A company that runs its own ground-mounted solar plants loses output to dust. Its rows are too many for hand sweeping, and water is scarce. It needs a solar panel cleaning robot: a dry-brush cleaner that travels along a row of panels, and a rail shuttle on which it parks and which carries it to the next row. The set works unattended, takes its energy from the sun, and is started and watched by radio. The company's own fitters repair it on site with hand tools and pay for every part, so worn and damaged pieces must come off singly.

The rows lie side by side at a pitch of 1780 mm. Their modules are 1650 x 992 x 35 mm, with the 1650 mm side across the row and the top 110 mm above the ground. The shuttle runs across the row ends.

| Need | Target or limit |
|---|---|
| Volume | 200 sets a year |
| Price | 5,000 euros, with track for the first two rows |
| Rows for one set | 10, with track added by the length |
| Swept length | the whole row |
| Sweeping speed | at least 10 m/min |
| Move to the next row | at most 15 s |
| Slope, along or across the rows | 15 degrees |
| Supply | 24 V; cleaner's motors rated 100 W together |
| Running time | 6 h on a charge; one such charge a week from 3 h of full sun a day |
| Mass | each machine at most 45 kg, for two people to lift; shuttle rated to carry 45 kg |
| Aisle at the row ends | 800 mm from the modules' edge |
| Height above ground, aerials apart | 500 mm |
| Wind when parked | gusts of 45 m/s |
| Protection of electrics | IP65 |
| Brush change on site | 30 min |

# The design

**What the slope and the wind ask**

1. *Shuttle.* I budget 30 kg for the shuttle. With a 45 kg cleaner aboard, 15 degrees asks 75 x 9.81 x sin 15 = 190 N, before rolling resistance.
2. *Cleaner.* At 45 kg it needs 114 N on the same slope.
3. *Wind.* A 45 m/s gust gives about 1,240 Pa. On the cleaner's 0.4 m2 side, with a drag factor of 1.3, that is about 640 N.

**Parking in an 800 mm aisle**

4. *Layout.* The cleaner stands on two parking tracks, level with the modules. The control box is on the aisle side. The shuttle's solar module, 570 x 310 mm, would overhang the 154 mm deep box if it lay there, and would use up aisle. It goes above the parked cleaner.
5. *Gantry.* Four posts would block the cleaner's way out. Two posts on the aisle side carry 460 mm cantilevered bearers, and the cleaner leaves beneath them with 8 mm to spare. The price is shade on one end of the cleaner's module, where diodes bypass the shaded cells.
6. *Frame.* A welded steel frame needs a jig and paint, and a bent member scraps it. I use 30 x 30 slot profile in 6063-T6 with cast brackets. A fitter can replace one length, and this suits the price at 200 sets a year.

**Pulling the shuttle uphill**

7. *Rack, not friction.* Friction drive would need a coefficient of tan 15 = 0.27 even with every roller driven, which dusty rollers can't promise. A pinion runs in a row of holes in the front rail. Separate rack bar would have to be bought for all ten rows; punched holes need no extra piece, so the price decides. The pitch is 12.57 mm, and a joint falls in the middle of a hole, so the rack runs on into the next length.
8. *Drive.* The pinion has module 4 and 18 teeth, so its radius is 36 mm. The 100 W worm gearmotor gives 0.318 x 60 x 0.5 = 9.54 N m, or 265 N, at 188 mm/s. The self-locking worm holds the shuttle on the slope. At the 450 N peak the hole's edge sees 450 / (8 x 2.5) = 22.5 MPa.
9. *Rollers.* Two grooved nylon rollers guide the shuttle on the front rail. Plain rollers on the rear rail let the gauge vary without binding. The front pair stand 1484 mm apart with box, drive and one post between them, so a third plain roller supports the front member near its middle and keeps the pinion's depth. Four hooks reach under the rails' flanges, with a gap of 1.5 mm, against tipping.

**Keeping a 1.9 m wide cleaner square**

10. *One travel motor.* Two motors would need matching and a second driver. One 40 W motor drives both right wheels by chains of 13 to 27 teeth. A 15 x 1.5 mm cross shaft takes the torque to the left end. With half the rated torque, 5.5 N m, it twists about 2.1 degrees, or 2.8 mm at the tread. All four wheels pull, so each needs only the 0.27, or 0.34 with the brush's 25 N of drag.
11. *Force.* 0.127 x 60 x 0.73 x 2.08 x 0.95 = 11 N m, which is about 145 N on 150 mm wheels, at 189 mm/s. A motor sprocket of 15 teeth would give only 125 N, which the slope and the brush use up before rolling resistance. On shafts 165.6 mm apart each drive chain comes to 34.8 + 20 + 0.3 = 55 links, an odd number, so a cranked link closes it. A spring-applied brake holds the cleaner on a slope.
12. *Guide wheels.* Four run beside the module edges, with 7 mm of play each side. They make the cleaner 1864 mm wide and leave 23 mm to the next row's modules when it is centred.
13. *The step to the row.* The tracks end 20 mm short of the modules. A 150 mm wheel dips 0.7 mm in that gap.

**Brushing without water**

14. *Brush.* Two nylon spirals, half a turn apart, make a 130 mm brush. Its tips press 6.5 mm into the glass and touch a patch 57 mm long. At 300 rpm a stroke comes every 189 / 10 = 19 mm, so strokes overlap. The 60 W motor uses the rest of the 100 W.
15. *Wear and change.* The brush's bearing cups and motor slide 5 mm each way to follow wear. With four cross-bolts out, the end plugs slide into the tube and the brush comes free between the end housings.

**Holding the cleaner in a gale**

16. Tyres alone hold to about 24 m/s, an estimate to be tested. A sprung 12 mm bolt, rated 1.5 kN across, therefore enters a keeper under the front beam and stays shot without power. Two rubber buffers stop the cleaner square. The shuttle moves only with the keeper seen and the bolt shot.

**Two machines, no cable between them**

17. A trailing cable would have to follow the cleaner down every row. Each machine has its own solar module, charge controller and 25.6 V, 15 Ah battery. Both use the same control board, which saves a second design and a second spare.
18. Inductive sensors find home, the rows and the parked cleaner. Two optical sensors look down for the row's end, 99 mm ahead of the axles; a third tells that the cleaner is home.
19. Cables enter the control box and the cleaner's case through sealed glands and sockets. The cleaner's long runs lie in clips on the beams, above the brush. Stop button, switch and charge socket sit in a fixed cheek, so the covers lift off without wires.

**Making, at 200 sets a year**

- Rails: galvanised steel, turret-punched, one bend. All four are alike.
- Frame, posts and beams: sawn profile, tapped or drilled where needed. Roller angles: sawn from stock angle and drilled.
- Box, end housings, covers, brackets and plates: laser-cut and bent. Reliefs keep bends apart where they meet at a corner.
- Stub shafts, spacers, bearing cups, couplings and nylon rollers: turned. Cross shaft and brush tube: sawn and cross-drilled.
- Pinion: C45, turned, hobbed, broached, zinc plated.
- Wheel and guide hubs: moulded in glass-filled nylon, with draft and even walls. At 800 of each a year they justify moulds. Rubber tyres are cured on.
- Bought: gearmotors, latch, chains, sprockets, belt, bearings, brush strips, solar modules, batteries, sensors, wind gauge, ground anchors, switches, glands, lock and fasteners.

**Assembly and service**

1. Lay the ties; bolt on rails, marker plates and end stops; anchor the ties to the ground.
2. Slide the nuts into the profiles and bracket the shuttle's frame together.
3. Fit rollers, drive, guard, sensors and latch.
4. Bolt on the control box, fill it, add roof and door, then fit gantry and buffers.
5. Set the shuttle on its rails, adjust the pinion's depth, and bolt on the hooks.
6. Hang the case and the latch's keeper under the beams, build both end housings, and join them with beams, brush and cross shaft.
7. Wire up, close the case, clamp on the module, set the brush and fit the covers.
8. Roll the cleaner aboard, and set the wind gauge on its pole.

**Check against the brief**

- Volume: the processes suit 200 sets.
- Price: not costed. The punched rack, stock profile and common board serve it, but parts and labour must be added up against the 5,000 euros before release.
- Ten rows: met by adding track; the two lengths supplied serve two rows. Further rails need their station plates' holes punched to the row pitch.
- Whole row swept: **missed**. The last 144 mm stay dusty unless the plant's racking runs on at least 144 mm past the last module. Rows without that need a run-on plate as long, for wheels and row-end sensors alike, which adds to the price. Its stand, its hold on the ground or the racking, and its edges for the guide wheels have to be worked out. The brush is 1592 mm long, so it also leaves about 29 mm along each side of the row. The wheels run there; the buyer is asked whether these strips may stay dusty.
- Sweeping speed: met on the level, 11.3 m/min; to be tested uphill, with the slope.
- Next row: met, 1780 / 188 = 9.5 s plus starting and stopping.
- Slope: met for the shuttle, 190 N of 265 N. The other 75 N is about a tenth of the weight on its rollers, more than nylon rolling on steel takes. To be tested for the cleaner. At an estimated 39 kg it asks 99 N, and the brush can add 1.6 / 0.065 = 25 N, which leaves 145 - 99 - 25 = 21 N of the rated force for rolling; at the full 45 kg only 6 N would be left. The 290 N peak covers more, but then motor heating is the question. The test must show that 21 N is enough for rolling at the weighed mass, and that the tyres grip at 0.34 on the unswept side strips.
- Supply: met, 24 V class and 40 + 60 = 100 W.
- Running time: to be tested. At an estimated mean draw of 60 W the cleaner runs 384 / 60 = 6.4 h, and a week brings it 7 x (85 - 12) = 511 Wh. The shuttle gains only 7 x (45 - 12) = 231 Wh, but drives about 10 s a row.
- Mass: to be weighed. The budget is 87 kg: 30 for each machine and 27 for the track. Chains and stock sprockets push the cleaner towards 39 kg.
- Carrying 45 kg: the drive has the force; frame sag is to be tested.
- Aisle: met, 726 mm out to the keys in the lock. Let down on its stays, the control box's door would reach 906 mm, so its hinges have pins that draw out. In an 800 mm aisle the fitter draws both pins first and turns the key last. The door then comes straight off within 726 + 20 = 746 mm, and two M4 nuts free it from its stays. A label beside the lock gives this order.
- Height: met, 438 mm; the wind gauge on its pole is kept to 500 mm.
- Parked wind: to be tested. The bolt has 1.5 kN against 640 N, but the grip of the latch stand's screws in their slot, the lift on the solar modules and the track's ground anchors are unproven. The ties only have holes for these anchors so far; their pull has to be worked out and the anchors chosen for the plant's soil.
- IP65: to be tested on the finished boxes.
- Brush change: to be timed.
- Worn pieces off singly: **missed** for tyres and bristles. The tyres are cured onto their hubs and the brush strips glued to their tube, so hub and tube are paid for again. Both need a fixing that a fitter can undo, unless the buyer agrees to whole wheels and brushes as spares.
- Radio: each machine has a modem and an aerial; their reach to the end of the longest row is to be tested.

Out on a row the cleaner must be called home on a wind warning, or a gale can push its 39 kg off the end. Each set therefore comes with a bought wind gauge, which has its own solar cell and a transmitter for the remote control's radio. It stands on a pole beside the row ends, clear of the shuttle's way and no higher than 500 mm, and calls the cleaner by itself; a cleaner that no longer hears it goes home too.

The speed for that call has to be worked out. At 24 m/s the wind pushes with about 182 N, which is what the tyres hold on the level. On a 15 degree slope 182 x cos 15 - 99 = 77 N is left, or about 15.6 m/s. The call must come earlier, by what the wind can gain during the longest run home, and while the motor can still drive uphill against it. The buyer must give the length of the longest row.

Open weak spot: the guide wheels' screw heads pass only 6 mm above the rear rail. Frame sag and tyre wear have to be worked out against that gap; if they use it up, the guide wheels must sit higher.

**Open points, not yet in the model that follows**

- Release waits for: run-on plates, the wind gauge's call speed, the buyer's answers on the side strips and on whole wheels and brushes, the costing, the gap under the guide wheels, the pull on the ground anchors.
- Still to be added to the parts: the wind gauge with its pole, the ground anchors, and the label beside the lock.

design.py (build123d, millimetres) builds the pieces and their assembly, and ends with product, the parts list, where each made piece names the folder of its shop programs. Its other words: bodies: what moves as one, the first standing still; joins: how the copies of a body hold; joints: a tree, each at 0 in the pose drawn; after: joints that move first; lifts_off: kept on by its weight, or free to be pulled out; stops: copies that meet at the end of a range; couples: gears, screws, belts and cables; cables: drawn only; order: each copy with the way it comes from, and how far; show: about six seconds of the product at work; comes_out: pulls right out; carries: the load of its use; yearly: how many are made in a year; spec: the ratings, loads, sizes and flows of such a product; drives: what moves each axis; tools: tool points with their payload. Part 1 of 4:

FILE: design.py
"""Solar panel cleaning robot: a dry-brush row cleaner, parked on the rail shuttle that carries it from row to row.

X runs along the rails, Y along the row of panels, Z up. The control box is at the front (-Y).
"""
import math
from contextlib import contextmanager

from build123d import *


# ---------------------------------------------------------------- sizes
CLEAR = {3: 3.4, 4: 4.5, 5: 5.5, 6: 6.6, 8: 9}  # clearance holes
CLINCH_HOLE = {3: 4.2, 4: 5.4, 5: 6.4, 6: 8.7}  # holes for self-clinching nuts and standoffs
STANDOFF_D, STANDOFF_L = 7.1, 6  # self-clinching standoff M4
STUD_D, STUD_L = 4, 10  # self-clinching stud
RELIEF = 0.5  # how far a relief reaches past a bend
LEAD_IN = 0.5  # chamfer of a bore

# Slot profile 30 x 30, slot 8, core for M8
PROFILE, SLOT, SLOT_LIP, SLOT_ROOM, SLOT_DEPTH, SLOT_FLOOR = 30, 8.2, 2.2, 16.5, 9.2, 8.8
CORE_D, CORE_THREAD, CORNER_HOLE_D, CORNER_HOLE_AT = 6.8, 20, 4.2, 11.6
HALF = PROFILE / 2
BRACKET_LEG, BRACKET_W, BRACKET_T, BRACKET_HOLE = 35, 28, 4, 19

# Track: two lengths, which serve two rows; a plant lays more of them end to end past its ten rows
RACK_MODULE, RACK_HOLES, RACK_HOLE, RAIL_GAP = 4, 238, (7.3, 12), 0.8
RACK_PITCH = math.pi * RACK_MODULE
RAIL_STEP = RACK_HOLES * RACK_PITCH  # a joint falls in the middle of a hole, so the pitch runs on
GAUGE, RAIL_L, RAIL_W, RAIL_H, RAIL_T, RAIL_X = 410, round(RAIL_STEP - RAIL_GAP), 45, 50, 2.5, -80
RAILS_X = (RAIL_X, RAIL_X - RAIL_STEP)
TIE_L, TIE_W, TIE_H, TIE_T, TIE_AT, ANCHOR_Y, ANCHOR_D = 580, 40, 25, 2, 350, 120, 11
TIES_X = (RAIL_X + RAIL_STEP / 2, RAIL_X, RAIL_X - RAIL_STEP / 2, RAILS_X[1] + TIE_AT, RAILS_X[1] - TIE_AT, RAILS_X[1] - RAIL_STEP / 2)
RAIL_TOP, RAIL_BACK = TIE_H + RAIL_H, GAUGE / 2 + RAIL_W / 2
CLEAT_W, CLEAT_FOOT, CLEAT_H, CLEAT_T, CLEAT_BOLT, CLEAT_PAIR = 60, 40, 35, 3, 25, 17
STOP_AT, STOP_W, STOP_OUT, STOP_T, STOP_Z, STOP_BOLT, BUFFER_D, BUFFER_L = 1410, 90, 55, 5, (28, 110), 20, 25, 20
STOPS_X = (RAILS_X[1] - STOP_AT, RAIL_X + STOP_AT)
ROW_PITCH, STATION_AT, HOME_AT, SPARE_AT = 1780, 685, -420, 1146  # side slots, from the middle of the rail
STATIONS_AT = (STATION_AT, STATION_AT - ROW_PITCH)  # the rails are punched to the plant's row pitch
RAIL_SLOTS = [side * x for side in (-1, 1) for x in (HOME_AT, STATION_AT, SPARE_AT, CLEAT_PAIR, TIE_AT - CLEAT_PAIR, TIE_AT + CLEAT_PAIR,
                                                     RAIL_STEP / 2 - CLEAT_PAIR, STOP_AT - STOP_BOLT, STOP_AT + STOP_BOLT)] + [STATIONS_AT[1]]
RAIL_SLOT, RAIL_SLOT_Z = (15, 9), 47
PLATE_T, PLATE_TOP, PLATE_SLOT = 2, 60, 60  # the slot sets a plate to its row
# Width, reach and height of a plate's face. The station plate stands above the ties, so that its sensor can't see them
HOME_PLATE = (125, 100, TIE_H)
STATION_PLATE = (140, 147, TIE_H + 9)  # with the shuttle lined up, its left edge lies just under the sensor

# Shuttle frame
DECK = 110  # top of the frame, level with the array
FRAME_Z = DECK - HALF
FRAME_W, FRONT_L, WHEEL_TRACK, PARKING_L = 500, 1875, 1630, 600
FRAME_IN = FRAME_W / 2
FRONT_HOLE_D, FRONT_HOLE_AT = 4, 32  # down through the slots of the front member, from its right end
CROSS_X = (-520, -15, 490)
POST_L, BEARER_L = 270, 460
POST_X = (CROSS_X[2], WHEEL_TRACK / 2)
POST_Y = -FRAME_IN + BRACKET_LEG + HALF
BEARER_TOP = DECK + POST_L + PROFILE
ROLLER_X, ROLLER_L, ROLLER_D, ROLLER_FLANGE_D, ROLLER_GROOVE, ROLLER_RECESS = 742, 60, 40, 64, 46, 3
ROLLER_WAIST_W, ROLLER_WAIST_D, ROLLER_BORE = 10, 32, 18
SMALL_BEARING = (8, 22, 7)  # 608-2RS, sealed on both sides
NYLON_SEAT = SMALL_BEARING[1] - 0.1  # press fit
ROLLER_SEAT, ROLLER_FLOAT = SMALL_BEARING[1] - 0.2, 0.4  # unfilled nylon swells outdoors: a tighter press fit, and room behind each bearing
SLEEVE_D, SPACER_AF, SPACER_NOSE = 12, 19, 5
SLEEVE_BORE = 8.2
ROLLER_SLEEVE_L = ROLLER_L - 2 * (ROLLER_RECESS + SMALL_BEARING[2])
ROLLER_SPACER_L = FRAME_IN - GAUGE / 2 - ROLLER_L / 2 + ROLLER_RECESS
PLAIN_ROLLER_D, AXLE_COLLAR_L = 30, 4  # below the deck, so that only the bristles' tips pass it
MIDDLE_ROLLER_X = CROSS_X[1] - 40  # a third plain roller bears the control box on the front rail, beside the middle cross member
ANGLE_L, ANGLE_W, ANGLE_H, ANGLE_T, ANGLE_BOLT = 44, 40, 30, 4, 12
ANGLE_Y, ANGLE_Z = GAUGE / 2 + ROLLER_L / 2 - ROLLER_RECESS + AXLE_COLLAR_L, DECK - PROFILE - ANGLE_T
ANGLE_AXLE, ANGLE_SLOT = RAIL_TOP + PLAIN_ROLLER_D / 2 - ANGLE_Z, FRAME_IN + HALF - ANGLE_Y
KEY_HOLE_D = 6  # through a bearer, to the screw in its post
STOP_POST_L, DOCK_STUD = 90, 8  # carries the left buffer of the dock
HOOK_T, HOOK_W, HOOK_REACH, HOOK_FINGER, HOOK_GAP, HOOK_CLEAR, HOOK_BOLTS = 4, 46, 20, 13, 1.5, 4, (-16, -40)  # from the free edge of a rail
LANDING_W, LANDING_T, LANDING_UP, LANDING_L = 60, 2, 13, PARKING_L - FRAME_W - PROFILE

# Shuttle drive
PINION_TEETH, PINION_W, PINION_HUB_D, PINION_L, PINION_BACKLASH = 18, 8, 32, 18, 0.2
PINION_R = RACK_MODULE * PINION_TEETH / 2
PINION_X, PINION_Z = RAIL_X - 42 * RACK_PITCH, RAIL_TOP - RAIL_T / 2 + PINION_R
DRIVE_T, DRIVE_FACE_Y, DRIVE_BOLTS, DRIVE_SHAFT_HOLE, DRIVE_FOOT_Y = 5, -180, 22, 26, (-110, -66)
DRIVE_REACH = CROSS_X[0] - HALF - PINION_X
GUARD_T, GUARD_R, GUARD_BOLTS = 1.5, PINION_R + RACK_MODULE + 6, (-62, -86)
GUARD_D = DRIVE_FACE_Y - DRIVE_T + FRAME_IN - 1

# Sensors M18 x 1 and their brackets
SENSOR_D, SENSOR_L, SENSOR_PROUD, SENSOR_GAP = 18, 65, 12, 5
SENSOR_BRACKET_W, SENSOR_BRACKET_T, SENSOR_BRACKET_END, SENSOR_BRACKET_UP = 30, 2, 17, 12
SHORT_BRACKET = (34, FRAME_Z - STATION_PLATE[2] - SENSOR_GAP - SENSOR_PROUD)  # how far out and down it holds its sensor
STATION_SENSOR_Y, HOME_SENSOR_X, DOCK_SENSOR_X = -92, -475, 610

# Solar modules: length, width, cells along and across, cell size, gaps, ribbons on a cell and their width
MODULE_H = 25
SHUTTLE_MODULE = (570, 310, (12, 3), (40, 80), (3, 5), (2, 1))
CLEANER_MODULE = (1170, 285, (14, 3), (77, 77), (2, 4), (5, 0.5))
ARRAY_MODULE = (1650, 992, (10, 6), (156, 156), (3, 3), (2, 1))
ARRAY_H, ARRAY_Y = 35, 866
SHUTTLE_MODULE_Y = 20
CLAMP_L, CLAMP_LIP, CLAMP_T, CLAMP_WEB, CLAMP_SEAT, CLAMP_W, CLAMP_SCREW = 30, 7, 3, 2, 17, 22, 7.5

# Control box
BOX_L, BOX_H, BOX_D, BOX_T, BOX_LIP, BOX_X, BOX_BACK = 860, 235, 147.5, 1, 15, -20, -160
BOX_Z = DECK + BOX_H / 2
BOX_BOLT_X, BOX_BOLT_BACK, DRIVER_HOLE = 380, 30, 14  # a driver reaches each bolt through a plugged hole under the roof
SEALING_WASHER_T = 1.6  # under each screw head in the box's floor and top
GLAND_D, BOX_GLAND, GLAND_PAIR = 20, (-92, 86), 3.4  # gland M20: below the middle of the box, ahead of its back; its two holes
SMALL_GLAND_D, POWER_GLAND_D = 12, 16  # one for each other cable; the larger for a battery cable
WALL_HOLE = {"Small gland": 12.3, "Power gland": 16.3, "Breather": 12.3, "Coax socket": 6.5, "Stop button": 22.3, "Main switch": 22.3, "Charge socket": 22.3}
BOX_FITTINGS = {  # in the left end
    "stop": ("Stop button", 40, 70), "switch": ("Main switch", -4, 70), "charge": ("Charge socket", -4, 112), "air": ("Breather", 40, 116),
    "antenna": ("Coax socket", -44, 22), "motor": ("Small gland", -44, 62), "home": ("Small gland", -92, 112)}
BACK_GLANDS = {"latch": (-280, 60), "aboard": (-200, -90)}  # in the back, from its middle
PUCK_AT, PUCK_HOLE = (400, 52), 12.5
DOOR_GAP, DOOR_D = 1.5, 15.5
DOOR_GASKET_W, DOOR_GASKET_T, DOOR_GASKET_WALL, DOOR_GASKET_GAP, DOOR_GASKET_IN = 8, 7.5, 1, 5.5, 1  # hollow: squeezed by 27%, it gives 40 N a metre
STIFFENER, STIFFENER_UP, STIFFENER_STUD, BOX_STUD, EYE_L, EYE_T, STAY_SAG = (740, 40, 25), 20, 15, (90, 40), 12, 1, 62
DOOR_L, DOOR_H = BOX_L + 2 * (DOOR_GAP + BOX_T), BOX_H + 2 * (DOOR_GAP + BOX_T)
DOOR_FRONT = BOX_BACK - BOX_D - DOOR_GASKET_GAP - BOX_T
HINGE_X, HINGE_Y, HINGE_Z, HINGE_L, HINGE_SCREW = 280, DOOR_FRONT + DOOR_D + 3.5, DECK - 3.5, 50, (17, 9)
LOCK_D, LOCK_FLATS, LOCK_UP = 19, 16, 62
ROOF_L, ROOF_FRONT, ROOF_RIDGE, ROOF_BACK, ROOF_SKIRT = 890, (-166, 16), (-83, 40), 28, 20  # from the box's top rear edge
ROOF_SCREW_X, ROOF_SCREW_DOWN = (-380, 0, 380), 11
PROP_Y, PROP_FOOT = -135, 20
PROP_SCREW = 11  # behind the prop's web; screws from inside the box hold the roof's front down
PROP_H = ROOF_FRONT[1] + (PROP_Y - ROOF_FRONT[0]) * (ROOF_RIDGE[1] - ROOF_FRONT[1]) / (ROOF_RIDGE[0] - ROOF_FRONT[0])

# Electrics, laid out alike on the back of the control box and the floor of the cleaner's case
BATTERY, BATTERY_X, BATTERY_SOCKET_Y = (250, 150, 60), -117, 15
STRAP_W, STRAP_T, STRAP_FOOT, STRAP_SCREW, STRAP_SPINE, STRAP_TAB = 80, 1.5, 16, 9, 60, 20
PAD, PAD_GAP, PAD_Y = (STRAP_W, 15, 3), 2, 60  # foam under the strap, squeezed by a third
STRAP_END, STRAP_IN, STRAP_TOP = BATTERY[0] / 2 + 0.5, BATTERY[1] / 2 + 0.5, BATTERY[2] + PAD_GAP
STRAP_Y = STRAP_IN + STRAP_T + STRAP_SCREW
BOARD_L, BOARD_W, BOARD_T, BOARD_AT, BOARD_INSET, BOARD_HOLE, BOARD_R = 150, 100, 1.6, (123, -42), 5, 3.2, 3
BOARD_HOLES = [(i * (BOARD_L / 2 - BOARD_INSET), j * (BOARD_W / 2 - BOARD_INSET)) for i in (-1, 0, 1) for j in (-1, 1)]
SUPPLY_SOCKET, SUPPLY_PITCH, SUPPLY_H = (-56, -31), 5.7, 15  # Molex Mega-Fit, 23 A, for wires to 4 mm2
SUPPLY_PEG_D, SUPPLY_PEGS = 3, [(SUPPLY_SOCKET[0] + i * 6.2, SUPPLY_SOCKET[1] - 3.2) for i in (-1, 1)]
POWER_SOCKETS = {"travel motor": (25, -26), "brush motor": (50, -26)}  # Molex Mini-Fit Jr
SIGNAL_SOCKETS = {"stop button": (-50, 36), "sensor 1": (-32, 36), "sensor 2": (-15, 36), "sensor 3": (15, 36), "modem": (50, 36)}  # JST XH
CHARGER_AT, MODEM_AT, UNIT_EARS, STANDOFF_H = (78, 62), (193, 62), 45, 8
STANDOFFS = [(BOARD_AT[0] + x, BOARD_AT[1] + y) for x, y in BOARD_HOLES] + [(x + i * UNIT_EARS, y) for x, y in (CHARGER_AT, MODEM_AT) for i in (-1, 1)]
STRAP_NUTS = [(BATTERY_X, j * STRAP_Y) for j in (-1, 1)]

# Cleaner: heights from the plane that its wheels run on, X from the inner face of an end box
CLEANER_Y, END_X = 40, 842
END_W, END_D, END_BOTTOM, END_TOP, END_T = 410, 65, 4, 234, 2
COVER_T, COVER_R, COVER_HOLE, HOOD_L, HOOD_SKIRT, HOOD_HOLES = 1.2, 13, 5, 190, 24, (-14, -176)
END_IN = END_D - COVER_T
END_LIP, END_LIP_Z, END_TAB, END_TAB_W, WELD_GAP = 26, (20, 216), 26, 32, 0.3
SHELF_LIP, SHELF_LIP_L = 21, 200  # it ends where the punch that bends the cheeks needs room
FACE_SCREWS = [(j * 190, z) for j in (-1, 1) for z in (33, 205)] + [(0, 16)]
TOP_SCREWS = [(13, j * 188) for j in (-1, 1)]
BEAM_Y = 133.5
BEAM_Z = END_TOP - HALF
HOOD_W = 2 * (BEAM_Y + HALF + COVER_T)
CHEEK_FITTINGS, CHEEK_X = {"Stop button": 124, "Main switch": 168, "Charge socket": 210}, 33  # in the rear cheek of the left housing
GROMMET_AT, GROMMET_HOLE = (-100, 214), 28  # for their cables
EDGE_SENSOR_Y, EDGE_SENSOR_Z = 225, 105  # the row-end sensors lead the axles by 99
LONG_BRACKET = (EDGE_SENSOR_Y - BEAM_Y - HALF, BEAM_Z - EDGE_SENSOR_Z - SENSOR_PROUD)
CLIPS_X, CLIP_BORE, CLIP_OUT = (440, 550, 660, 770), 22, 14.5  # cable clips in the inner slots of the beams
WHEEL_D, WHEEL_W, WHEEL_RIM_D, WHEEL_BOSS_D, WHEEL_SPOKES, WHEEL_SPOKE_W, WHEEL_NOTCHES, AXLE_Y = 150, 36, 116, 23, 6, 12, 24, 126
KEY_BOSS_D, KEY_BOSS_AT = 14, 6.5  # carries the wall of the boss round the keyway
GUIDE_D, GUIDE_W, GUIDE_RIM_D, GUIDE_BOSS_D, GUIDE_SPOKES, GUIDE_SPOKE_W = 100, 26, 76, 28, 5, 8
GUIDE_GROOVES, GUIDE_GROOVE_R, GUIDE_GROOVE_DEPTH = (-5.5, 0, 5.5), 1.2, 1  # round the tread, from its middle
GUIDE_X, GUIDE_Y, GUIDE_COLLAR_L, GUIDE_BORE = 40, 188, 2, 20
GUIDE_SLEEVE_L = GUIDE_W - 2 * SMALL_BEARING[2]
GUIDE_AXLE, GUIDE_AXLE_HEAD = (8, 40), (13, 5, 5)  # DIN 7984: the low head passes over the rear rail; its diameter, height and key
HUB_WALL, HUB_RIB, HUB_SPLIT, DRAFT = 3.5, 3, 7, math.tan(math.radians(1))
TYRE_SQUASH = 0.4  # under the cleaner's weight
AXLE_Z = WHEEL_D / 2 - TYRE_SQUASH

# Shafts, bearings, chains and belt of the cleaner
SHAFT_D, SHAFT_FIT, BEARING = 15, 0.03, (15, 35, 11)  # 6202-2RS, sealed on both sides
BEARING_JOURNAL, BEARING_SEAT = BEARING[0] + 0.01, BEARING[1] - 0.02  # m5 and N7
KEY_W, KEY_DEPTH, KEYWAY_W, KEYWAY_TO, PULLEY_KEY_L, SPROCKET_KEY_L, WHEEL_KEY_L = 5, 3, 5.06, 9.8, 12, 20, 24  # DIN 6885, hubs D10
CUP_SPIGOT_D, CUP_FLANGE_D, CUP_FLANGE_T, CUP_D, CUP_L, CUP_HOLE, CUP_PCD, RETAINER_T = 42, 74, 8, 44, 24, 29, 64, 2
CUP_BOLTS = [(CUP_PCD / 2 * math.cos(a), CUP_PCD / 2 * math.sin(a)) for a in (math.radians(60 + 120 * k) for k in range(3))]
CUP_DEPTH = 2 * BEARING[2]
COLLAR_D, SHORT_SPACER_L, PULLEY_W, SPACER_BORE = 20, 3, 16, 15.1
COLLAR_L = END_X - WHEEL_TRACK / 2 - WHEEL_W / 2
STACK_START = CUP_DEPTH + SHORT_SPACER_L
STUB_SHORT = 0.5  # a shaft ends so far inside its stack, which the end washer then clamps
STUB_IN, STUB_PIN, STUB_THREAD, PIN_HOLE = -78, -64, 13, 5.2
WHEEL_IN = -COLLAR_L - WHEEL_W
CLIP_GROOVE_D, CLIP_GROOVE_W, WHEEL_PLAY = 12, 1.35, 0.3  # DIN 6799
CLIP_AT = WHEEL_IN - WHEEL_PLAY
BELT_PITCH, BELT_W, BELT_T, SMALL_PULLEY = 5, 9, 1.7, 20  # HTD 5M
CHAIN_PITCH, CHAIN_ROLLER, CHAIN_IN, CHAIN_W, CHAIN_H = 9.525, 6.35, 5.72, 13, 8.2  # ISO 606 06B-1: it breaks at 8.9 kN, and carries 400 N at the motor's peak
SMALL_SPROCKET, LARGE_SPROCKET, TOOTH_W, TOOTH_TIP = 13, 27, 5.3, 1.9
# Stock sizes: the motor's is a double sprocket for two single chains, and the wheels' have a hub on one side
SMALL_SPROCKET_L, SMALL_HUB_D, LARGE_SPROCKET_L, LARGE_HUB_D = 23.5, 28, 28, 60
SPROCKET_SPACER_L = LARGE_SPROCKET_L - SMALL_SPROCKET_L
CHAIN_PLANES = (STACK_START + SPROCKET_SPACER_L + TOOTH_W / 2, STACK_START + LARGE_SPROCKET_L - TOOTH_W / 2)
PULLEY_SEAT, SPROCKET_SEAT = (STACK_START + PULLEY_W / 2, PULLEY_KEY_L), (sum(CHAIN_PLANES) / 2, SPROCKET_KEY_L)  # middle and length of a key
PULLEY_OUT, SPROCKET_OUT = (STACK_START + stack - STUB_SHORT for stack in (2 * PULLEY_W, LARGE_SPROCKET_L + SPROCKET_SPACER_L))  # the ends of their shafts
CHAIN_TAKE_UP = 6  # the cup of the left front wheel slides outward by so much
MOTOR_Z, MOTOR_D, MOTOR_FACE, MOTOR_PILOT_D, MOTOR_PCD, MOTOR_TRAVEL = 182, 62, 18, 40, 50, 6
MOTOR_BOLTS = [(i * MOTOR_PCD / 8 ** 0.5, j * MOTOR_PCD / 8 ** 0.5) for i in (-1, 1) for j in (-1, 1)]
BRIDGE_W, BRIDGE_L, BRIDGE_H, BRIDGE_SLOT = 76, 132, 82, 6
BRIDGE_BOLTS = [(i * 54, j * 28) for i in (-1, 1) for j in (-1, 1)]  # a key reaches them past the chains
MOTOR_SEAL = (92, MOTOR_D - 6, 8)  # stretched onto the motor; it slides with it, and covers its slot
SLEEVE_AT = -47  # where the couplings begin
COUPLING_D, COUPLING_L, COUPLING_BORE, CROSS_SHAFT_WALL, CROSS_SHAFT_GAP = 28, 64, 15.2, 1.5, 2
PIN_IN = SLEEVE_AT - STUB_PIN
CROSS_SHAFT_L = 2 * (END_X + STUB_IN - CROSS_SHAFT_GAP)
CROSS_SHAFT_PIN = END_X + SLEEVE_AT - COUPLING_L + PIN_IN
# Two spirals, half a turn apart. Their tips press 6.5 into flat glass: a patch of 57, and a stroke every 19 of travel
BRUSH_D, BRUSH_Z, BRUSH_PITCH, BRUSH_TURNS, TUBE_D, TUBE_WALL = 130, 57, 104, 15, 40, 2
STRIP_ROOT, STRIP_TIP = 16, 32  # a double row of bristles, which flares
BRUSH_SET = 5  # its cups and its motor slide up and down by so much, for the depth and for wear
PLUG_D, PLUG_FLANGE_D, PLUG_FLANGE_T, PLUG_AT, PLUG_STUB, PLUG_PINS = 35.7, 44, 6, -COLLAR_L - 2, 25, (13, 47)
TUBE_L = 2 * (END_X + PLUG_AT - PLUG_FLANGE_T - PLUG_STUB - 2)  # a plug meets the tube with its flange when it is 2 clear of its stub
TUBE_PIN = END_X + PLUG_AT - PLUG_PINS[1]

# Electronics case under the cleaner's module; its lid lifts out between the beams
CASE_L, CASE_W, CASE_D, CASE_T, CASE_LIP = 640, 192, 70, 1.5, 24
LID_T, LID_OVER, LID_SCREW = 2, 21, 15  # from the walls
LID_SCREWS = [(x, j * (CASE_W / 2 + LID_SCREW)) for x in range(-300, 301, 100) for j in (-1, 1)] + [(i * (CASE_L / 2 + LID_SCREW), j * 40) for i in (-1, 1) for j in (-1, 1)]
CASE_GASKET_W, CASE_GASKET_T, CASE_GASKET_GAP = 8, 6.4, STANDOFF_L - CASE_T  # squeezed by 30%, down to the standoffs
CASE_BOLTS = [(x, j * BEAM_Y) for x in (-300, 300) for j in (-1, 1)] + [(0, BEAM_Y)]
CASE_FITTINGS = {  # the end wall, and the place across and up it; the case lies with its +X to the left
    "front sensor": ("Small gland", 1, 76, 32), "brush motor": ("Small gland", 1, 52, 32), "antenna": ("Coax socket", 1, 28, 26),
    "from switch": ("Power gland", 1, 2, 44), "to switch": ("Power gland", 1, -22, 22), "module": ("Small gland", 1, -44, 48),
    "stop": ("Small gland", 1, -72, 48), "rear sensor": ("Small gland", 1, -72, 22),
    "air": ("Breather", -1, 0, 32), "travel motor": ("Small gland", -1, -48, 32), "dock sensor": ("Small gland", -1, -72, 32)}
CASE_Z = END_TOP - PROFILE - CASE_D

# Dock latch, between the control box and the cleaner: a stand on the middle cross member, and a keeper under the front beam
LATCH_LOAD = 640  # N: a gust of 45 m/s on the cleaner's whole side, 0.4 m2
LATCH_X, LATCH_Y, LATCH_Z, ABOARD_Z, LATCH_T = CROSS_X[1] - HALF, CLEANER_Y - BEAM_Y, 284, 240, 3
LATCH_D, LATCH_L, LATCH_SPIGOT_D, LATCH_SCREWS = 40, 80, 16, (-14, 14)
BOLT_D, BOLT_OUT, BOLT_STROKE = 12, 28, 14  # out: from the latch's face, when shot
STAND_FRONT, STAND_BACK, STAND_FOOT, STAND_FOOT_H, STAND_KNEE, STAND_FLANGE, STAND_BOLTS = -56, 22, 90, 26, 80, 24, (-36, 20, 76)
ABOARD_GAP = 4  # the guide wheels leave the cleaner 2 each way, and the sensor is sure to 6.4
KEEPER_X, KEEPER_TOP = LATCH_X + SENSOR_PROUD + ABOARD_GAP, DECK + END_TOP - PROFILE - CASE_T
KEEPER_W, KEEPER_H, KEEPER_FLANGE, KEEPER_BOLTS, KEEPER_WINDOW = 44, 90, 58, (20, 46), (26, 26)
RAMP_AT, RAMP_L, RAMP_W, RAMP_ANGLE = 26, 28, 28, 30
KEEPER_NOTCH_D, KEEPER_NOTCH = 9, (-KEEPER_X, BEAM_Y - CASE_W / 2 - LID_SCREW)  # clears the tip of a lid screw
KEEPER_HOLES = [(KEEPER_X + x, -BEAM_Y) for x in KEEPER_BOLTS]  # these two screws hold the middle of the case's front flange too

# ---------------------------------------------------------------- sketches and features
X, Y, Z = Vector(1, 0, 0), Vector(0, 1, 0), Vector(0, 0, 1)
SKETCH_PLANES = {"x": (Plane.YZ, X), "y": (Plane.XZ, Y), "z": (Plane.XY, Z)}


def outline(*corners):
    """A closed sketch through corners (u, v), or (u, v, radius) where one is rounded."""
    points, runs = [Vector(*c[:2]) for c in corners], []
    for k, (corner, p) in enumerate(zip(corners, points)):
        if len(corner) < 3:
            runs.append([p])
            continue
        a, b = (points[k - 1] - p).normalized(), (points[(k + 1) % len(points)] - p).normalized()
        half, r = math.acos(a.dot(b)) / 2, corner[2]
        runs.append([p + a * (r / math.tan(half)), p + (a + b).normalized() * (r / math.sin(half) - r), p + b * (r / math.tan(half))])
    edges = [Edge.make_three_point_arc(*run) for run in runs if len(run) == 3]
    edges += [Edge.make_line(a[-1], b[0]) for a, b in zip(runs, runs[1:] + runs[:1]) if (a[-1] - b[0]).length > 1e-6]
    return Face(Wire(edges))


def bent(t, *corners):
    """The section of a bent sheet that lies to the left of a line. Inside radii are t, or a corner's third number."""
    points = [Vector(*c[:2]) for c in corners]
    left = [Z.cross((b - a).normalized()) for a, b in zip(points, points[1:])]
    line, back = [corners[0]], [tuple(points[0] + left[0] * t)[:2]]
    for corner, p, a, b in zip(corners[1:], points[1:], left, left[1:]):
        r, outer = corner[2] if len(corner) > 2 else t, a.cross(b).Z > 0
        line.append((p.X, p.Y, r + t * outer))
        back.append((*tuple(p + (a + b) * (t / (1 + a.dot(b))))[:2], r + t * (not outer)))
    return outline(*line, corners[-1], tuple(points[-1] + left[-1] * t)[:2], *back[::-1])


def between(u0, u1, v0, v1):
    return outline((u0, v0), (u1, v0), (u1, v1), (u0, v1))


def circles(d, *spots):
    with BuildSketch() as sketch, Locations(*(spots or [(0, 0)])):
        Circle(d / 2)
    return sketch.sketch


def slots(length, width, *spots, angle=0):
    with BuildSketch() as sketch, Locations(*spots):
        SlotOverall(length, width, rotation=angle)
    return sketch.sketch


def rectangles(length, width, *spots, r=0):
    with BuildSketch() as sketch, Locations(*(spots or [(0, 0)])):
        RectangleRounded(length, width, r) if r else Rectangle(length, width)
    return sketch.sketch


def hexagon(across_flats):
    with BuildSketch() as sketch:
        RegularPolygon(across_flats / 2, 6, major_radius=False)
    return sketch.sketch


def pad(axis, sketch, start, end, mode=Mode.ADD):
    """Extrudes a sketch along an axis; it is drawn in the two other coordinates, in their order."""
    plane, way = SKETCH_PLANES[axis]
    extrude(Pos(way * min(start, end)) * (plane * sketch), abs(end - start), dir=way, mode=mode)


def cut(axis, sketch, start, end):
    pad(axis, sketch, start, end, Mode.SUBTRACT)


def turn(*corners, mode=Mode.ADD):
    """Revolves an outline of (radius, z) about Z."""
    revolve(Plane.XZ * outline(*corners), Axis.Z, mode=mode)


def keyed_bore(start, end):
    """For a stub shaft or a motor's output, which enters at start."""
    r = SHAFT_D / 2
    turn((0, start), (r + LEAD_IN, start), (r, start + LEAD_IN), (r, end), (0, end), mode=Mode.SUBTRACT)
    cut("z", between(0, KEYWAY_TO, -KEYWAY_W / 2, KEYWAY_W / 2), start, end)


def key_seat(z, length):
    cut("x", slots(length, KEY_W, (0, z), angle=90), SHAFT_D / 2 - KEY_DEPTH, SHAFT_D / 2)


def tray(length, width, depth, t, flange=0):
    """Folds a tray with its floor on z = 0, and flanges that turn out."""
    a, b, corner = length / 2, width / 2, 2 * t + RELIEF
    top, wall_top = (depth - t, depth - corner) if flange else (depth, depth)
    for axis, half, run in (("x", b, a), ("y", a, b)):
        line = [(half, 0), (half, top), *[(half + flange, top)] * bool(flange)]
        pad(axis, bent(t, *((-u, v) for u, v in line[::-1]), *line), corner - run, run - corner)
    for side in (-1, 1):
        pad("x", between(-b, b, corner, wall_top), side * a, side * (a - t))
        pad("y", between(1.2 * t - a, a - 1.2 * t, corner, wall_top), side * b, side * (b - t))


def electrics_holes(t):
    cut("z", circles(CLINCH_HOLE[3], *STANDOFFS), 0, t)
    cut("z", circles(CLINCH_HOLE[5], *STRAP_NUTS), 0, t)


# ---------------------------------------------------------------- track
def make_rail():
    """An angle whose row of holes is the rack of the shuttle's pinion."""
    with BuildPart() as rail:
        pad("x", bent(RAIL_T, (RAIL_W / 2, 0), (-RAIL_W / 2, 0), (-RAIL_W / 2, -RAIL_H)), -RAIL_L / 2, RAIL_L / 2)
        cut("z", rectangles(*RACK_HOLE, *(((k - RACK_HOLES / 2) * RACK_PITCH, 0) for k in range(RACK_HOLES + 1))), -RAIL_T, 0)
        cut("y", slots(*RAIL_SLOT, *((x, RAIL_SLOT_Z - RAIL_TOP) for x in RAIL_SLOTS)), -RAIL_W / 2, 0)
    return rail.part


def make_tie():
    with BuildPart() as tie:
        pad("y", bent(TIE_T, (TIE_W / 2, 0), (TIE_W / 2, TIE_H), (-TIE_W / 2, TIE_H), (-TIE_W / 2, 0)), -TIE_L / 2, TIE_L / 2)
        cut("z", circles(CLEAR[8], *((0, j * (RAIL_BACK + CLEAT_BOLT)) for j in (-1, 1))), 0, TIE_H)
        cut("z", circles(ANCHOR_D, (0, -ANCHOR_Y), (0, ANCHOR_Y)), 0, TIE_H)  # for ground anchors
    return tie.part


def make_rail_cleat():
    """Holds a rail on a tie; at a joint it is the fishplate too."""
    with BuildPart() as cleat:
        pad("x", bent(CLEAT_T, (-CLEAT_FOOT, 0), (0, 0), (0, CLEAT_H)), -CLEAT_W / 2, CLEAT_W / 2)
        cut("z", circles(CLEAR[8], (0, -CLEAT_BOLT)), 0, CLEAT_T)
        cut("y", circles(CLEAR[8], *((i * CLEAT_PAIR, RAIL_SLOT_Z - TIE_H) for i in (-1, 1))), -CLEAT_T, 0)
    return cleat.part


def marker_plate(width, reach, face):
    """The steel flag that an inductive sensor of the shuttle finds; its heights are from the floor."""
    with BuildPart() as plate:
        pad("x", bent(PLATE_T, (0, PLATE_TOP), (0, face - PLATE_T), (reach, face - PLATE_T)), -width / 2, width / 2)
        cut("y", slots(PLATE_SLOT, CLEAR[8], (0, RAIL_SLOT_Z)), 0, PLATE_T)
    return plate.part


def make_station_plate():
    return marker_plate(*STATION_PLATE)


def make_home_plate():
    return marker_plate(*HOME_PLATE)


def make_end_stop():
    """A channel on the back of the front rail; either flange takes the buffer that the front member meets."""
    w = STOP_W / 2
    with BuildPart() as stop:
        pad("z", bent(STOP_T, (w, -STOP_OUT), (w, 0), (-w, 0), (-w, -STOP_OUT)), *STOP_Z)
        cut("y", circles(CLEAR[8], (-STOP_BOLT, RAIL_SLOT_Z), (STOP_BOLT, RAIL_SLOT_Z)), -STOP_T, 0)
        cut("x", circles(CLEAR[6], (RAIL_BACK - FRAME_IN - HALF, FRAME_Z)), -w, w)
    return stop.part


# ---------------------------------------------------------------- slot profiles
def profile_section():
    cavity_end = HALF - SLOT_DEPTH + (SLOT_ROOM - SLOT_FLOOR) / 2
    flank = [(HALF, SLOT / 2, 0.5), (HALF - SLOT_LIP, SLOT / 2), (HALF - SLOT_LIP, SLOT_ROOM / 2), (cavity_end, SLOT_ROOM / 2), (HALF - SLOT_DEPTH, SLOT_FLOOR / 2)]
    side = [(u, -v, *r) for u, v, *r in flank] + flank[::-1] + [(HALF, HALF, 2)]
    with BuildSketch() as section:
        add(outline(*((u * c - v * s, u * s + v * c, *r) for c, s in ((1, 0), (0, 1), (-1, 0), (0, -1)) for u, v, *r in side)))
        Circle(CORE_D / 2, mode=Mode.SUBTRACT)
        with GridLocations(2 * CORNER_HOLE_AT, 2 * CORNER_HOLE_AT, 2, 2):
            Circle(CORNER_HOLE_D / 2, mode=Mode.SUBTRACT)
    return section.sketch


def profile(length, *threads):
    """threads: where the core's tapped lengths begin."""
    with BuildPart() as bar:
        pad("z", profile_section(), 0, length)
        for z in threads:
            cut("z", circles(8), z, z + CORE_THREAD)
    return bar.part


def make_front_member():
    with BuildPart() as bar:
        pad("z", profile_section(), 0, FRONT_L)
        cut("y", circles(FRONT_HOLE_D, (0, FRONT_L - FRONT_HOLE_AT)), -HALF, HALF)
    return bar.part


def make_rear_member():
    return profile(WHEEL_TRACK - PROFILE)


def make_parking_track():
    return profile(PARKING_L)


def make_cross_member():
    return profile(FRAME_W)


def make_post():
    return profile(POST_L, POST_L - CORE_THREAD)


def make_stop_post():
    return profile(STOP_POST_L)


def make_bearer():
    with BuildPart() as bearer:
        pad("z", profile_section(), 0, BEARER_L)
        cut("y", circles(KEY_HOLE_D, (0, HALF)), -HALF, HALF)
    return bearer.part


def make_top_tie():
    return profile(POST_X[1] - POST_X[0] - PROFILE)


def make_beam():
    return profile(2 * END_X, 0, 2 * END_X - CORE_THREAD)


# ---------------------------------------------------------------- rollers and drive of the shuttle
def roller_bore():
    """Half of the bore: a seat for a 608 at each end."""
    seat, floor = ROLLER_SEAT / 2, ROLLER_SLEEVE_L / 2 - ROLLER_FLOAT
    return [(seat + 0.5, ROLLER_L / 2), (seat, ROLLER_L / 2 - 0.5), (seat, floor), (ROLLER_BORE / 2, floor)]


def roller(tread):
    with BuildPart() as wheel:
        half = tread + roller_bore()
        turn(*half, *((r, -z, *rest) for r, z, *rest in half[::-1]))
    return wheel.part


def grooved_tread():
    return [(ROLLER_WAIST_D / 2, ROLLER_WAIST_W / 2), (ROLLER_D / 2, ROLLER_WAIST_W / 2), (ROLLER_D / 2, ROLLER_GROOVE / 2),
            (ROLLER_FLANGE_D / 2, ROLLER_GROOVE / 2 + 1.5), (ROLLER_FLANGE_D / 2, ROLLER_L / 2 - 1), (ROLLER_FLANGE_D / 2 - 1, ROLLER_L / 2)]


def make_grooved_roller():
    return roller(grooved_tread())


def make_plain_roller():
    return roller([(PLAIN_ROLLER_D / 2, ROLLER_L / 2 - 1), (PLAIN_ROLLER_D / 2 - 1, ROLLER_L / 2)])


def make_roller_angle():
    """Bolted under the rear or the front member; its upright leg carries the axle of a plain roller."""
    with BuildPart() as angle:
        pad("x", outline((0, 0), (ANGLE_W, 0), (ANGLE_W, ANGLE_T), (ANGLE_T, ANGLE_T), (ANGLE_T, ANGLE_H), (0, ANGLE_H)), -ANGLE_L / 2, ANGLE_L / 2)
        cut("y", circles(SLEEVE_BORE, (0, ANGLE_AXLE)), 0, ANGLE_T)
        cut("z", circles(CLEAR[6], (-ANGLE_BOLT, ANGLE_SLOT), (ANGLE_BOLT, ANGLE_SLOT)), 0, ANGLE_T)
    return angle.part


def make_roller_spacer():
    with BuildPart() as spacer:
        pad("z", hexagon(SPACER_AF), 0, ROLLER_SPACER_L - SPACER_NOSE)
        pad("z", circles(SLEEVE_D), 0, ROLLER_SPACER_L)
        cut("z", circles(SLEEVE_BORE), 0, ROLLER_SPACER_L)
    return spacer.part


def ring(outside, bore, length):
    with BuildPart() as part:
        turn((bore / 2, 0), (outside / 2, 0), (outside / 2, length), (bore / 2, length))
    return part.part


def make_roller_sleeve():
    return ring(SLEEVE_D, SLEEVE_BORE, ROLLER_SLEEVE_L)


def make_collar():
    return ring(SLEEVE_D, SLEEVE_BORE, AXLE_COLLAR_L)


def pinion_section():
    """Involute teeth of 20 degrees, one of them on +X."""
    angle = math.radians(20)
    base, tip, root = PINION_R * math.cos(angle), PINION_R + RACK_MODULE, PINION_R - 1.25 * RACK_MODULE
    involute = lambda a: math.tan(a) - a
    half = lambda r: (RACK_PITCH - 2 * PINION_BACKLASH) / 4 / PINION_R + involute(angle) - involute(math.acos(min(base / r, 1)))
    polar = lambda r, a: (r * math.cos(a), r * math.sin(a))
    radii, step = [base + (tip - base) * (k / 5) ** 1.5 for k in range(6)], 2 * math.pi / PINION_TEETH
    with BuildSketch() as section:
        with BuildLine():
            for a in (k * step for k in range(PINION_TEETH)):
                for side in (-1, 1):
                    Line(polar(root, a + side * half(root)), polar(base, a + side * half(base)))
                    Spline(*(polar(r, a + side * half(r)) for r in radii))
                ThreePointArc(polar(tip, a - half(tip)), polar(tip, a), polar(tip, a + half(tip)))
                ThreePointArc(polar(root, a + half(root)), polar(root, a + step / 2), polar(root, a + step - half(root)))
        make_face()
        fillet([v for v in section.vertices() if math.hypot(v.X, v.Y) < root + 0.01], RACK_MODULE / 2)
    return section.sketch


def make_pinion():
    with BuildPart() as pinion:
        pad("z", pinion_section(), PINION_L - PINION_W, PINION_L)
        pad("z", circles(PINION_HUB_D), 0, PINION_L - PINION_W)
        keyed_bore(0, PINION_L)
    return pinion.part


def make_drive_bracket():
    """Its origin is on the pinion's axis, at the face of the gearbox. Upright slots set the mesh."""
    low, high, foot_end = -32, 38, DRIVE_FOOT_Y[1] - DRIVE_FACE_Y + 12
    with BuildPart() as bracket:
        pad("z", bent(DRIVE_T, (-36, -DRIVE_T), (DRIVE_REACH, -DRIVE_T, 5), (DRIVE_REACH, foot_end)), low, high)
        cut("y", circles(DRIVE_SHAFT_HOLE), -DRIVE_T, 0)
        cut("y", circles(CLEAR[6], *((i * DRIVE_BOLTS, j * DRIVE_BOLTS) for i in (-1, 1) for j in (-1, 1))), -DRIVE_T, 0)
        cut("x", slots(11, CLEAR[6], *((y - DRIVE_FACE_Y, FRAME_Z - PINION_Z) for y in DRIVE_FOOT_Y), angle=90), DRIVE_REACH - DRIVE_T, DRIVE_REACH)
    return bracket.part


def make_pinion_guard():
    """A hood whose sides reach down to 5 above the rail. Its origin is on the front member's inner slot, abreast of the pinion."""
    t, r, corner = GUARD_T, GUARD_R, 2 * GUARD_T + RELIEF
    top = round(PINION_Z + r - FRAME_Z)
    with BuildPart() as guard:
        pad("y", bent(t, (r, -HALF), (r, top), (-r, top), (-r, -HALF)), corner, GUARD_D)
        pad("x", bent(t, (corner, top), (0, top), (0, -HALF)), corner - r, r - corner)
        pad("y", between(GUARD_BOLTS[1] - 10, 0, -HALF, HALF - 2), 0, t)
        cut("y", circles(CLEAR[6], *((x, 0) for x in GUARD_BOLTS)), 0, t)
    return guard.part


def make_rail_hook():
    """Bolted to a cross member; its finger reaches under a rail's flange, and keeps the shuttle from tipping and the pinion in mesh."""
    finger, back = RAIL_TOP - RAIL_T - HOOK_GAP - FRAME_Z, -HOOK_CLEAR - HOOK_W
    low, top = finger - HOOK_FINGER, 10
    with BuildPart() as hook:
        pad("z", outline((back, top, 3), (back, -top, 3), (HOOK_BOLTS[0], low, 5), (HOOK_REACH, low, 3), (HOOK_REACH, finger, 2), (-HOOK_CLEAR, finger, 2), (-HOOK_CLEAR, top, 3)),
            -HOOK_T / 2, HOOK_T / 2)
        cut("z", circles(CLEAR[6], *((u, 0) for u in HOOK_BOLTS)), -HOOK_T / 2, HOOK_T / 2)
    return hook.part


def make_landing_plate():
    """Runs the line of the left cross member on to the ends of the parking tracks, for the cleaner's row-end sensors to see."""
    with BuildPart() as plate:
        pad("x", bent(LANDING_T, (LANDING_L, LANDING_UP), (0, LANDING_UP), (0, -LANDING_UP)), -LANDING_W / 2, LANDING_W / 2)
        cut("y", circles(CLEAR[6], (-HALF, 0), (HALF, 0)), 0, LANDING_T)
    return plate.part


def make_latch_stand():
    """Carries the latch and the aboard sensor, and takes the wind's pull edgewise. Its origin is on the cross member's slot, under the bolt."""
    t, bolt, foot = LATCH_T, LATCH_Z - FRAME_Z, STAND_FOOT_H / 2
    top = bolt + LATCH_D / 2
    with BuildPart() as stand:
        pad("z", bent(t, (-STAND_FLANGE, STAND_FRONT), (0, STAND_FRONT), (0, 0)), -foot, top)
        pad("x", outline((0, -foot), (STAND_FOOT, -foot, 3), (STAND_FOOT, foot, 3), (STAND_BACK, STAND_KNEE, 20), (STAND_BACK, top, 10), (0, top)), -t, 0)
        cut("x", circles(CLEAR[6], *((y, 0) for y in STAND_BOLTS)), -t, 0)
        cut("x", circles(SENSOR_D + 0.4, (0, ABOARD_Z - FRAME_Z)), -t, 0)
        cut("x", circles(LATCH_SPIGOT_D + 0.3, (0, bolt)), -t, 0)
        cut("x", circles(CLEAR[5], *((y, bolt) for y in LATCH_SCREWS)), -t, 0)
    return stand.part


def make_latch_keeper():
    """As the cleaner comes home, its ramp pushes the bolt back, which then shoots into the window. The steel below is the aboard sensor's flag."""
    t, w, bolt, angle = LATCH_T, KEEPER_W / 2, LATCH_Z - KEEPER_TOP, math.radians(RAMP_ANGLE)
    tip = (RAMP_L * math.sin(angle), -RAMP_AT - RAMP_L * math.cos(angle))
    with BuildPart() as keeper:
        pad("y", bent(t, (KEEPER_FLANGE, 0), (0, 0), (0, -KEEPER_H)), -w, w)
        pad("z", bent(t, (0, -w), (0, -RAMP_AT), tip), bolt - RAMP_W / 2, bolt + RAMP_W / 2)
        cut("x", rectangles(*KEEPER_WINDOW, (0, bolt), r=3), 0, t)
        cut("z", circles(CLEAR[6], *((x, 0) for x in KEEPER_BOLTS)), -t, 0)
        cut("z", circles(KEEPER_NOTCH_D, KEEPER_NOTCH), -t, 0)
    return keeper.part


def sensor_bracket(out, drop):
    with BuildPart() as bracket:
        pad("y", bent(SENSOR_BRACKET_T, (0, SENSOR_BRACKET_UP), (0, -drop), (out + SENSOR_BRACKET_END, -drop)), -SENSOR_BRACKET_W / 2, SENSOR_BRACKET_W / 2)
        cut("x", circles(CLEAR[6]), 0, SENSOR_BRACKET_T)
        cut("z", circles(SENSOR_D + 0.4, (out, 0)), -drop, 0)
    return bracket.part


def make_sensor_bracket():
    return sensor_bracket(*SHORT_BRACKET)


def make_sensor_arm():
    return sensor_bracket(*LONG_BRACKET)


# ---------------------------------------------------------------- control box
def make_control_box():
    """Top, back and floor in one sheet. Its back lies on z = 0 and its opening looks along +Z; +Y is up."""
    floor, top = -BOX_H / 2, BOX_H / 2
    with BuildPart() as box:
        line = [(top, 0), (top, BOX_D), (top - BOX_LIP, BOX_D)]
        pad("x", bent(BOX_T, *((-u, v) for u, v in line[::-1]), *line), -BOX_L / 2, BOX_L / 2)
        electrics_holes(BOX_T)
        cut("z", circles(CLINCH_HOLE[4], *((x, top - ROOF_SCREW_DOWN) for x in ROOF_SCREW_X)), 0, BOX_T)
        cut("z", circles(WALL_HOLE["Small gland"], *BACK_GLANDS.values()), 0, BOX_T)
        cut("y", circles(PUCK_HOLE, PUCK_AT), 0, top)
        cut("y", circles(CLEAR[6], *((x, -PROP_Y - PROP_SCREW) for x in ROOF_SCREW_X)), 0, top)
        cut("y", circles(CLEAR[6], *((x - BOX_X, BOX_BACK - y) for x, y in BOX_BOLTS)), floor, 0)
        cut("y", circles(DRIVER_HOLE, *((x - BOX_X, BOX_BACK - y) for x, y in BOX_BOLTS)), 0, top)
        cut("y", circles(CLINCH_HOLE[3], *((x - BOX_X, BOX_BACK - y) for x, y in HINGE_SCREWS)), floor, 0)
    return box.part


def box_end(side):
    """An end wall with its lip, inside a BuildPart. It is welded in all round, reliefs too; the beads aren't drawn."""
    t, x, half, lip = BOX_T, side * BOX_L / 2, BOX_H / 2 - BOX_T, BOX_H / 2 - BOX_LIP - RELIEF
    root = BOX_D - 2 * t - RELIEF
    pad("x", outline((-half, t, t), (half, t, t), (half, BOX_D - t, t), (-half, BOX_D - t, t)), x, x - side * t)
    cut("x", between(-lip - t, lip + t, root, BOX_D), x, x - side * t)
    pad("y", bent(t, *[(x, root), (x, BOX_D), (x - side * BOX_LIP, BOX_D)][::side]), -lip, lip)
    cut("x", circles(STUD_D, BOX_STUD), x, x - side * t)

def make_box_right_end():
    with BuildPart() as end:
        box_end(1)
        cut("x", circles(GLAND_D + 0.4, BOX_GLAND), 0, BOX_L / 2)
    return end.part


def make_box_left_end():
    with BuildPart() as end:
        box_end(-1)
        for piece, *spot in BOX_FITTINGS.values():
            cut("x", circles(WALL_HOLE[piece], tuple(spot)), -BOX_L / 2, 0)
    return end.part


BOX_BOLTS = [(BOX_X - BOX_BOLT_X, -FRAME_IN - HALF), (BOX_X + BOX_BOLT_X, -FRAME_IN - HALF), (CROSS_X[1], BOX_BACK - BOX_BOLT_BACK)]
HINGE_SCREWS = [(BOX_X + i * HINGE_X + j * HINGE_SCREW[0], HINGE_Y + HINGE_SCREW[1]) for i in (-1, 1) for j in (-1, 1)]


def make_door():
    """A pan; its corners stay open, outside the gasket. The flats of the hole keep the lock from turning."""
    with BuildPart() as door:
        tray(DOOR_L, DOOR_H, DOOR_D, BOX_T)
        cut("z", circles(LOCK_D + 0.3, (0, LOCK_UP)) & rectangles(LOCK_FLATS + 0.3, 2 * LOCK_D, (0, LOCK_UP)), 0, BOX_T)
    return door.part


def make_door_stiffener():
    """Spreads the pull of the one lock along the gasket, and takes the stays."""
    with BuildPart() as stiffener:
        tray(*STIFFENER, BOX_T)
        cut("x", circles(STUD_D, (0, STIFFENER_STUD)), -STIFFENER[0] / 2, STIFFENER[0] / 2)
    return stiffener.part


def make_roof():
    """A rain roof over the box and its door; the origin is on the box's top rear edge."""
    with BuildPart() as roof:
        pad("x", bent(BOX_T, ROOF_FRONT, ROOF_RIDGE, (0, ROOF_BACK), (0, -ROOF_SKIRT)), -ROOF_L / 2, ROOF_L / 2)
        cut("y", circles(CLEAR[4], *((x, -ROOF_SCREW_DOWN) for x in ROOF_SCREW_X)), 0, BOX_T)
    return roof.part


def make_roof_prop():
    with BuildPart() as prop:
        pad("x", bent(BOX_T, (0, PROP_H), (0, 0), (PROP_FOOT, 0)), -BOX_L / 2, BOX_L / 2)
        cut("z", circles(CLINCH_HOLE[6], *((x, PROP_SCREW) for x in ROOF_SCREW_X)), 0, BOX_T)
    return prop.part


def make_battery_strap():
    """A hat across the battery, with a spine whose turned-down tabs stop both of its ends."""
    y, top = STRAP_IN, STRAP_TOP
    with BuildPart() as strap:
        line = [(y, top), (y, 0), (y + STRAP_T + STRAP_FOOT, 0)]
        pad("x", bent(STRAP_T, *((-u, v) for u, v in line[::-1]), *line), -STRAP_W / 2, STRAP_W / 2)
        pad("y", bent(STRAP_T, (-STRAP_END, top - STRAP_TAB), (-STRAP_END, top), (STRAP_END, top), (STRAP_END, top - STRAP_TAB)), -STRAP_SPINE / 2, STRAP_SPINE / 2)
        cut("z", circles(CLEAR[5], (0, -STRAP_Y), (0, STRAP_Y)), 0, STRAP_T)
    return strap.part


def make_control_board():
    with BuildPart() as board:
        pad("z", rectangles(BOARD_L, BOARD_W, r=BOARD_R), 0, BOARD_T)
        cut("z", circles(BOARD_HOLE, *BOARD_HOLES), 0, BOARD_T)
        cut("z", circles(SUPPLY_PEG_D, *SUPPLY_PEGS), 0, BOARD_T)
    return board.part


# ---------------------------------------------------------------- end boxes of the cleaner
BEARING_AXES = ((-AXLE_Y, AXLE_Z), (0, BRUSH_Z), (AXLE_Y, AXLE_Z))
BEAM_BRACKET_Z = END_TOP - PROFILE - BRACKET_HOLE


def cup_seat(y, z, run=0, angle=0):
    """The holes for a bearing cup's spigot and screws, drawn out to slots where it is set; inside a BuildPart."""
    for d, spots in ((CUP_SPIGOT_D + 0.2, [(y, z)]), (CLEAR[5], [(y + side, z + up) for up, side in CUP_BOLTS])):
        cut("x", slots(d + run, d, *spots, angle=angle) if run else circles(d, *spots), 0, END_T)


def make_end_housing():
    """The wall that carries the shafts, with cheeks, lips and tabs for the cover, and a shelf for the guide wheels.

    The shelf's ends are welded to the cheeks; the beads aren't drawn.
    """
    w, t, corner = END_W / 2, END_T, 2 * END_T + RELIEF
    with BuildPart() as housing:
        pad("z", bent(t, (END_IN, w), (0, w), (0, -w), (END_IN, -w)), END_BOTTOM, END_TOP)
        pad("y", outline((0, END_BOTTOM), (END_IN, END_BOTTOM), (END_IN, END_TOP, COVER_R), (0, END_TOP)), -w, w, Mode.INTERSECT)
        cut("y", between(END_IN - corner, END_IN, END_LIP_Z[0] - t, END_LIP_Z[1] + t), -w, w)
        cut("y", between(0, corner, END_BOTTOM, END_BOTTOM + corner), -w, w)
        pad("y", bent(t, (0, END_BOTTOM + corner), (0, END_BOTTOM), (END_IN - corner, END_BOTTOM)), corner - w, w - corner)
        pad("z", rectangles(END_IN - 2 * corner, END_W - 2 * (t + WELD_GAP), (END_IN / 2, 0)), END_BOTTOM, END_BOTTOM + t)
        pad("y", bent(t, (END_IN - corner, END_BOTTOM), (END_IN, END_BOTTOM), (END_IN, END_BOTTOM + SHELF_LIP)), -SHELF_LIP_L / 2, SHELF_LIP_L / 2)
        for j in (-1, 1):
            pad("z", bent(t, *[(END_IN, j * (w - END_LIP)), (END_IN, j * w), (END_IN - corner, j * w)][::j]), *END_LIP_Z)
            cut("y", between(0, corner, END_TOP - corner, END_TOP), j * (w - corner - END_TAB_W - t), j * w)
            pad("y", bent(t, (END_TAB, END_TOP), (0, END_TOP), (0, END_TOP - corner)), j * (w - corner - END_TAB_W), j * (w - corner))
        cup_seat(-AXLE_Y, AXLE_Z)
        cup_seat(AXLE_Y + CHAIN_TAKE_UP / 2, AXLE_Z, CHAIN_TAKE_UP)
        cup_seat(0, BRUSH_Z, 2 * BRUSH_SET, 90)
        cut("x", slots(MOTOR_D + 3 + 2 * MOTOR_TRAVEL, MOTOR_D + 3, (0, MOTOR_Z), angle=90), 0, t)
        cut("x", circles(CLINCH_HOLE[5], *((y, MOTOR_Z + z) for y, z in BRIDGE_BOLTS)), 0, t)
        cut("x", circles(CLEAR[8], (-BEAM_Y, BEAM_Z), (BEAM_Y, BEAM_Z)), 0, t)
        cut("x", circles(CLINCH_HOLE[6], (-BEAM_Y, BEAM_BRACKET_Z), (BEAM_Y, BEAM_BRACKET_Z)), 0, t)
        cut("x", circles(CLINCH_HOLE[4], *FACE_SCREWS), END_IN - t, END_IN)
        cut("z", circles(CLINCH_HOLE[4], *TOP_SCREWS), END_TOP - t, END_TOP)
        cut("z", circles(SLEEVE_BORE, (GUIDE_X, -GUIDE_Y), (GUIDE_X, GUIDE_Y)), END_BOTTOM, END_BOTTOM + t)
    return housing.part


def make_switch_housing():
    """The left one. Its rear cheek, which overhangs the aisle, carries the controls, so that the cover comes off with no wire on it."""
    with BuildPart() as housing:
        add(make_end_housing())
        cut("x", circles(GROMMET_HOLE, GROMMET_AT), 0, END_T)
        for piece, z in CHEEK_FITTINGS.items():
            cut("y", circles(WALL_HOLE[piece], (CHEEK_X, z)), -END_W / 2, END_T - END_W / 2)
    return housing.part


def make_end_cover():
    """Face and top in one sheet, which runs on as a hood over wheels, motor and beams, and is screwed to the beams."""
    t, top, hood = COVER_T, END_TOP + COVER_T, HOOD_W / 2
    with BuildPart() as cover:
        pad("y", bent(t, (END_D, END_BOTTOM), (END_D, top, COVER_R), (-HOOD_L, top)), -END_W / 2, END_W / 2)
        for j in (-1, 1):
            cut("z", between(-HOOD_L, 0, j * (hood - 3 * t), j * END_W / 2), END_TOP, top)
            pad("x", bent(t, *[(j * hood, top - HOOD_SKIRT), (j * hood, top), (j * (hood - 3 * t), top)][::j]), -HOOD_L, -1.5)
        cut("x", circles(COVER_HOLE, *FACE_SCREWS), END_IN, END_D)
        cut("z", circles(COVER_HOLE, *TOP_SCREWS), END_TOP, top)
        cut("y", circles(CLEAR[6], *((x, BEAM_Z) for x in HOOD_HOLES)), -hood, hood)
    return cover.part


def make_bearing_cup():
    seat, flange = BEARING_SEAT / 2, END_T + CUP_FLANGE_T
    with BuildPart() as cup:
        turn((seat + 0.5, 0), (CUP_SPIGOT_D / 2 - 0.5, 0), (CUP_SPIGOT_D / 2, 0.5), (CUP_SPIGOT_D / 2, END_T), (CUP_FLANGE_D / 2, END_T),
             (CUP_FLANGE_D / 2, flange), (CUP_D / 2, flange), (CUP_D / 2, CUP_L - 1), (CUP_D / 2 - 1, CUP_L),
             (CUP_HOLE / 2, CUP_L), (CUP_HOLE / 2, CUP_DEPTH), (seat, CUP_DEPTH), (seat, 0.5))
        cut("z", circles(5, *CUP_BOLTS), END_T, flange)
    return cup.part
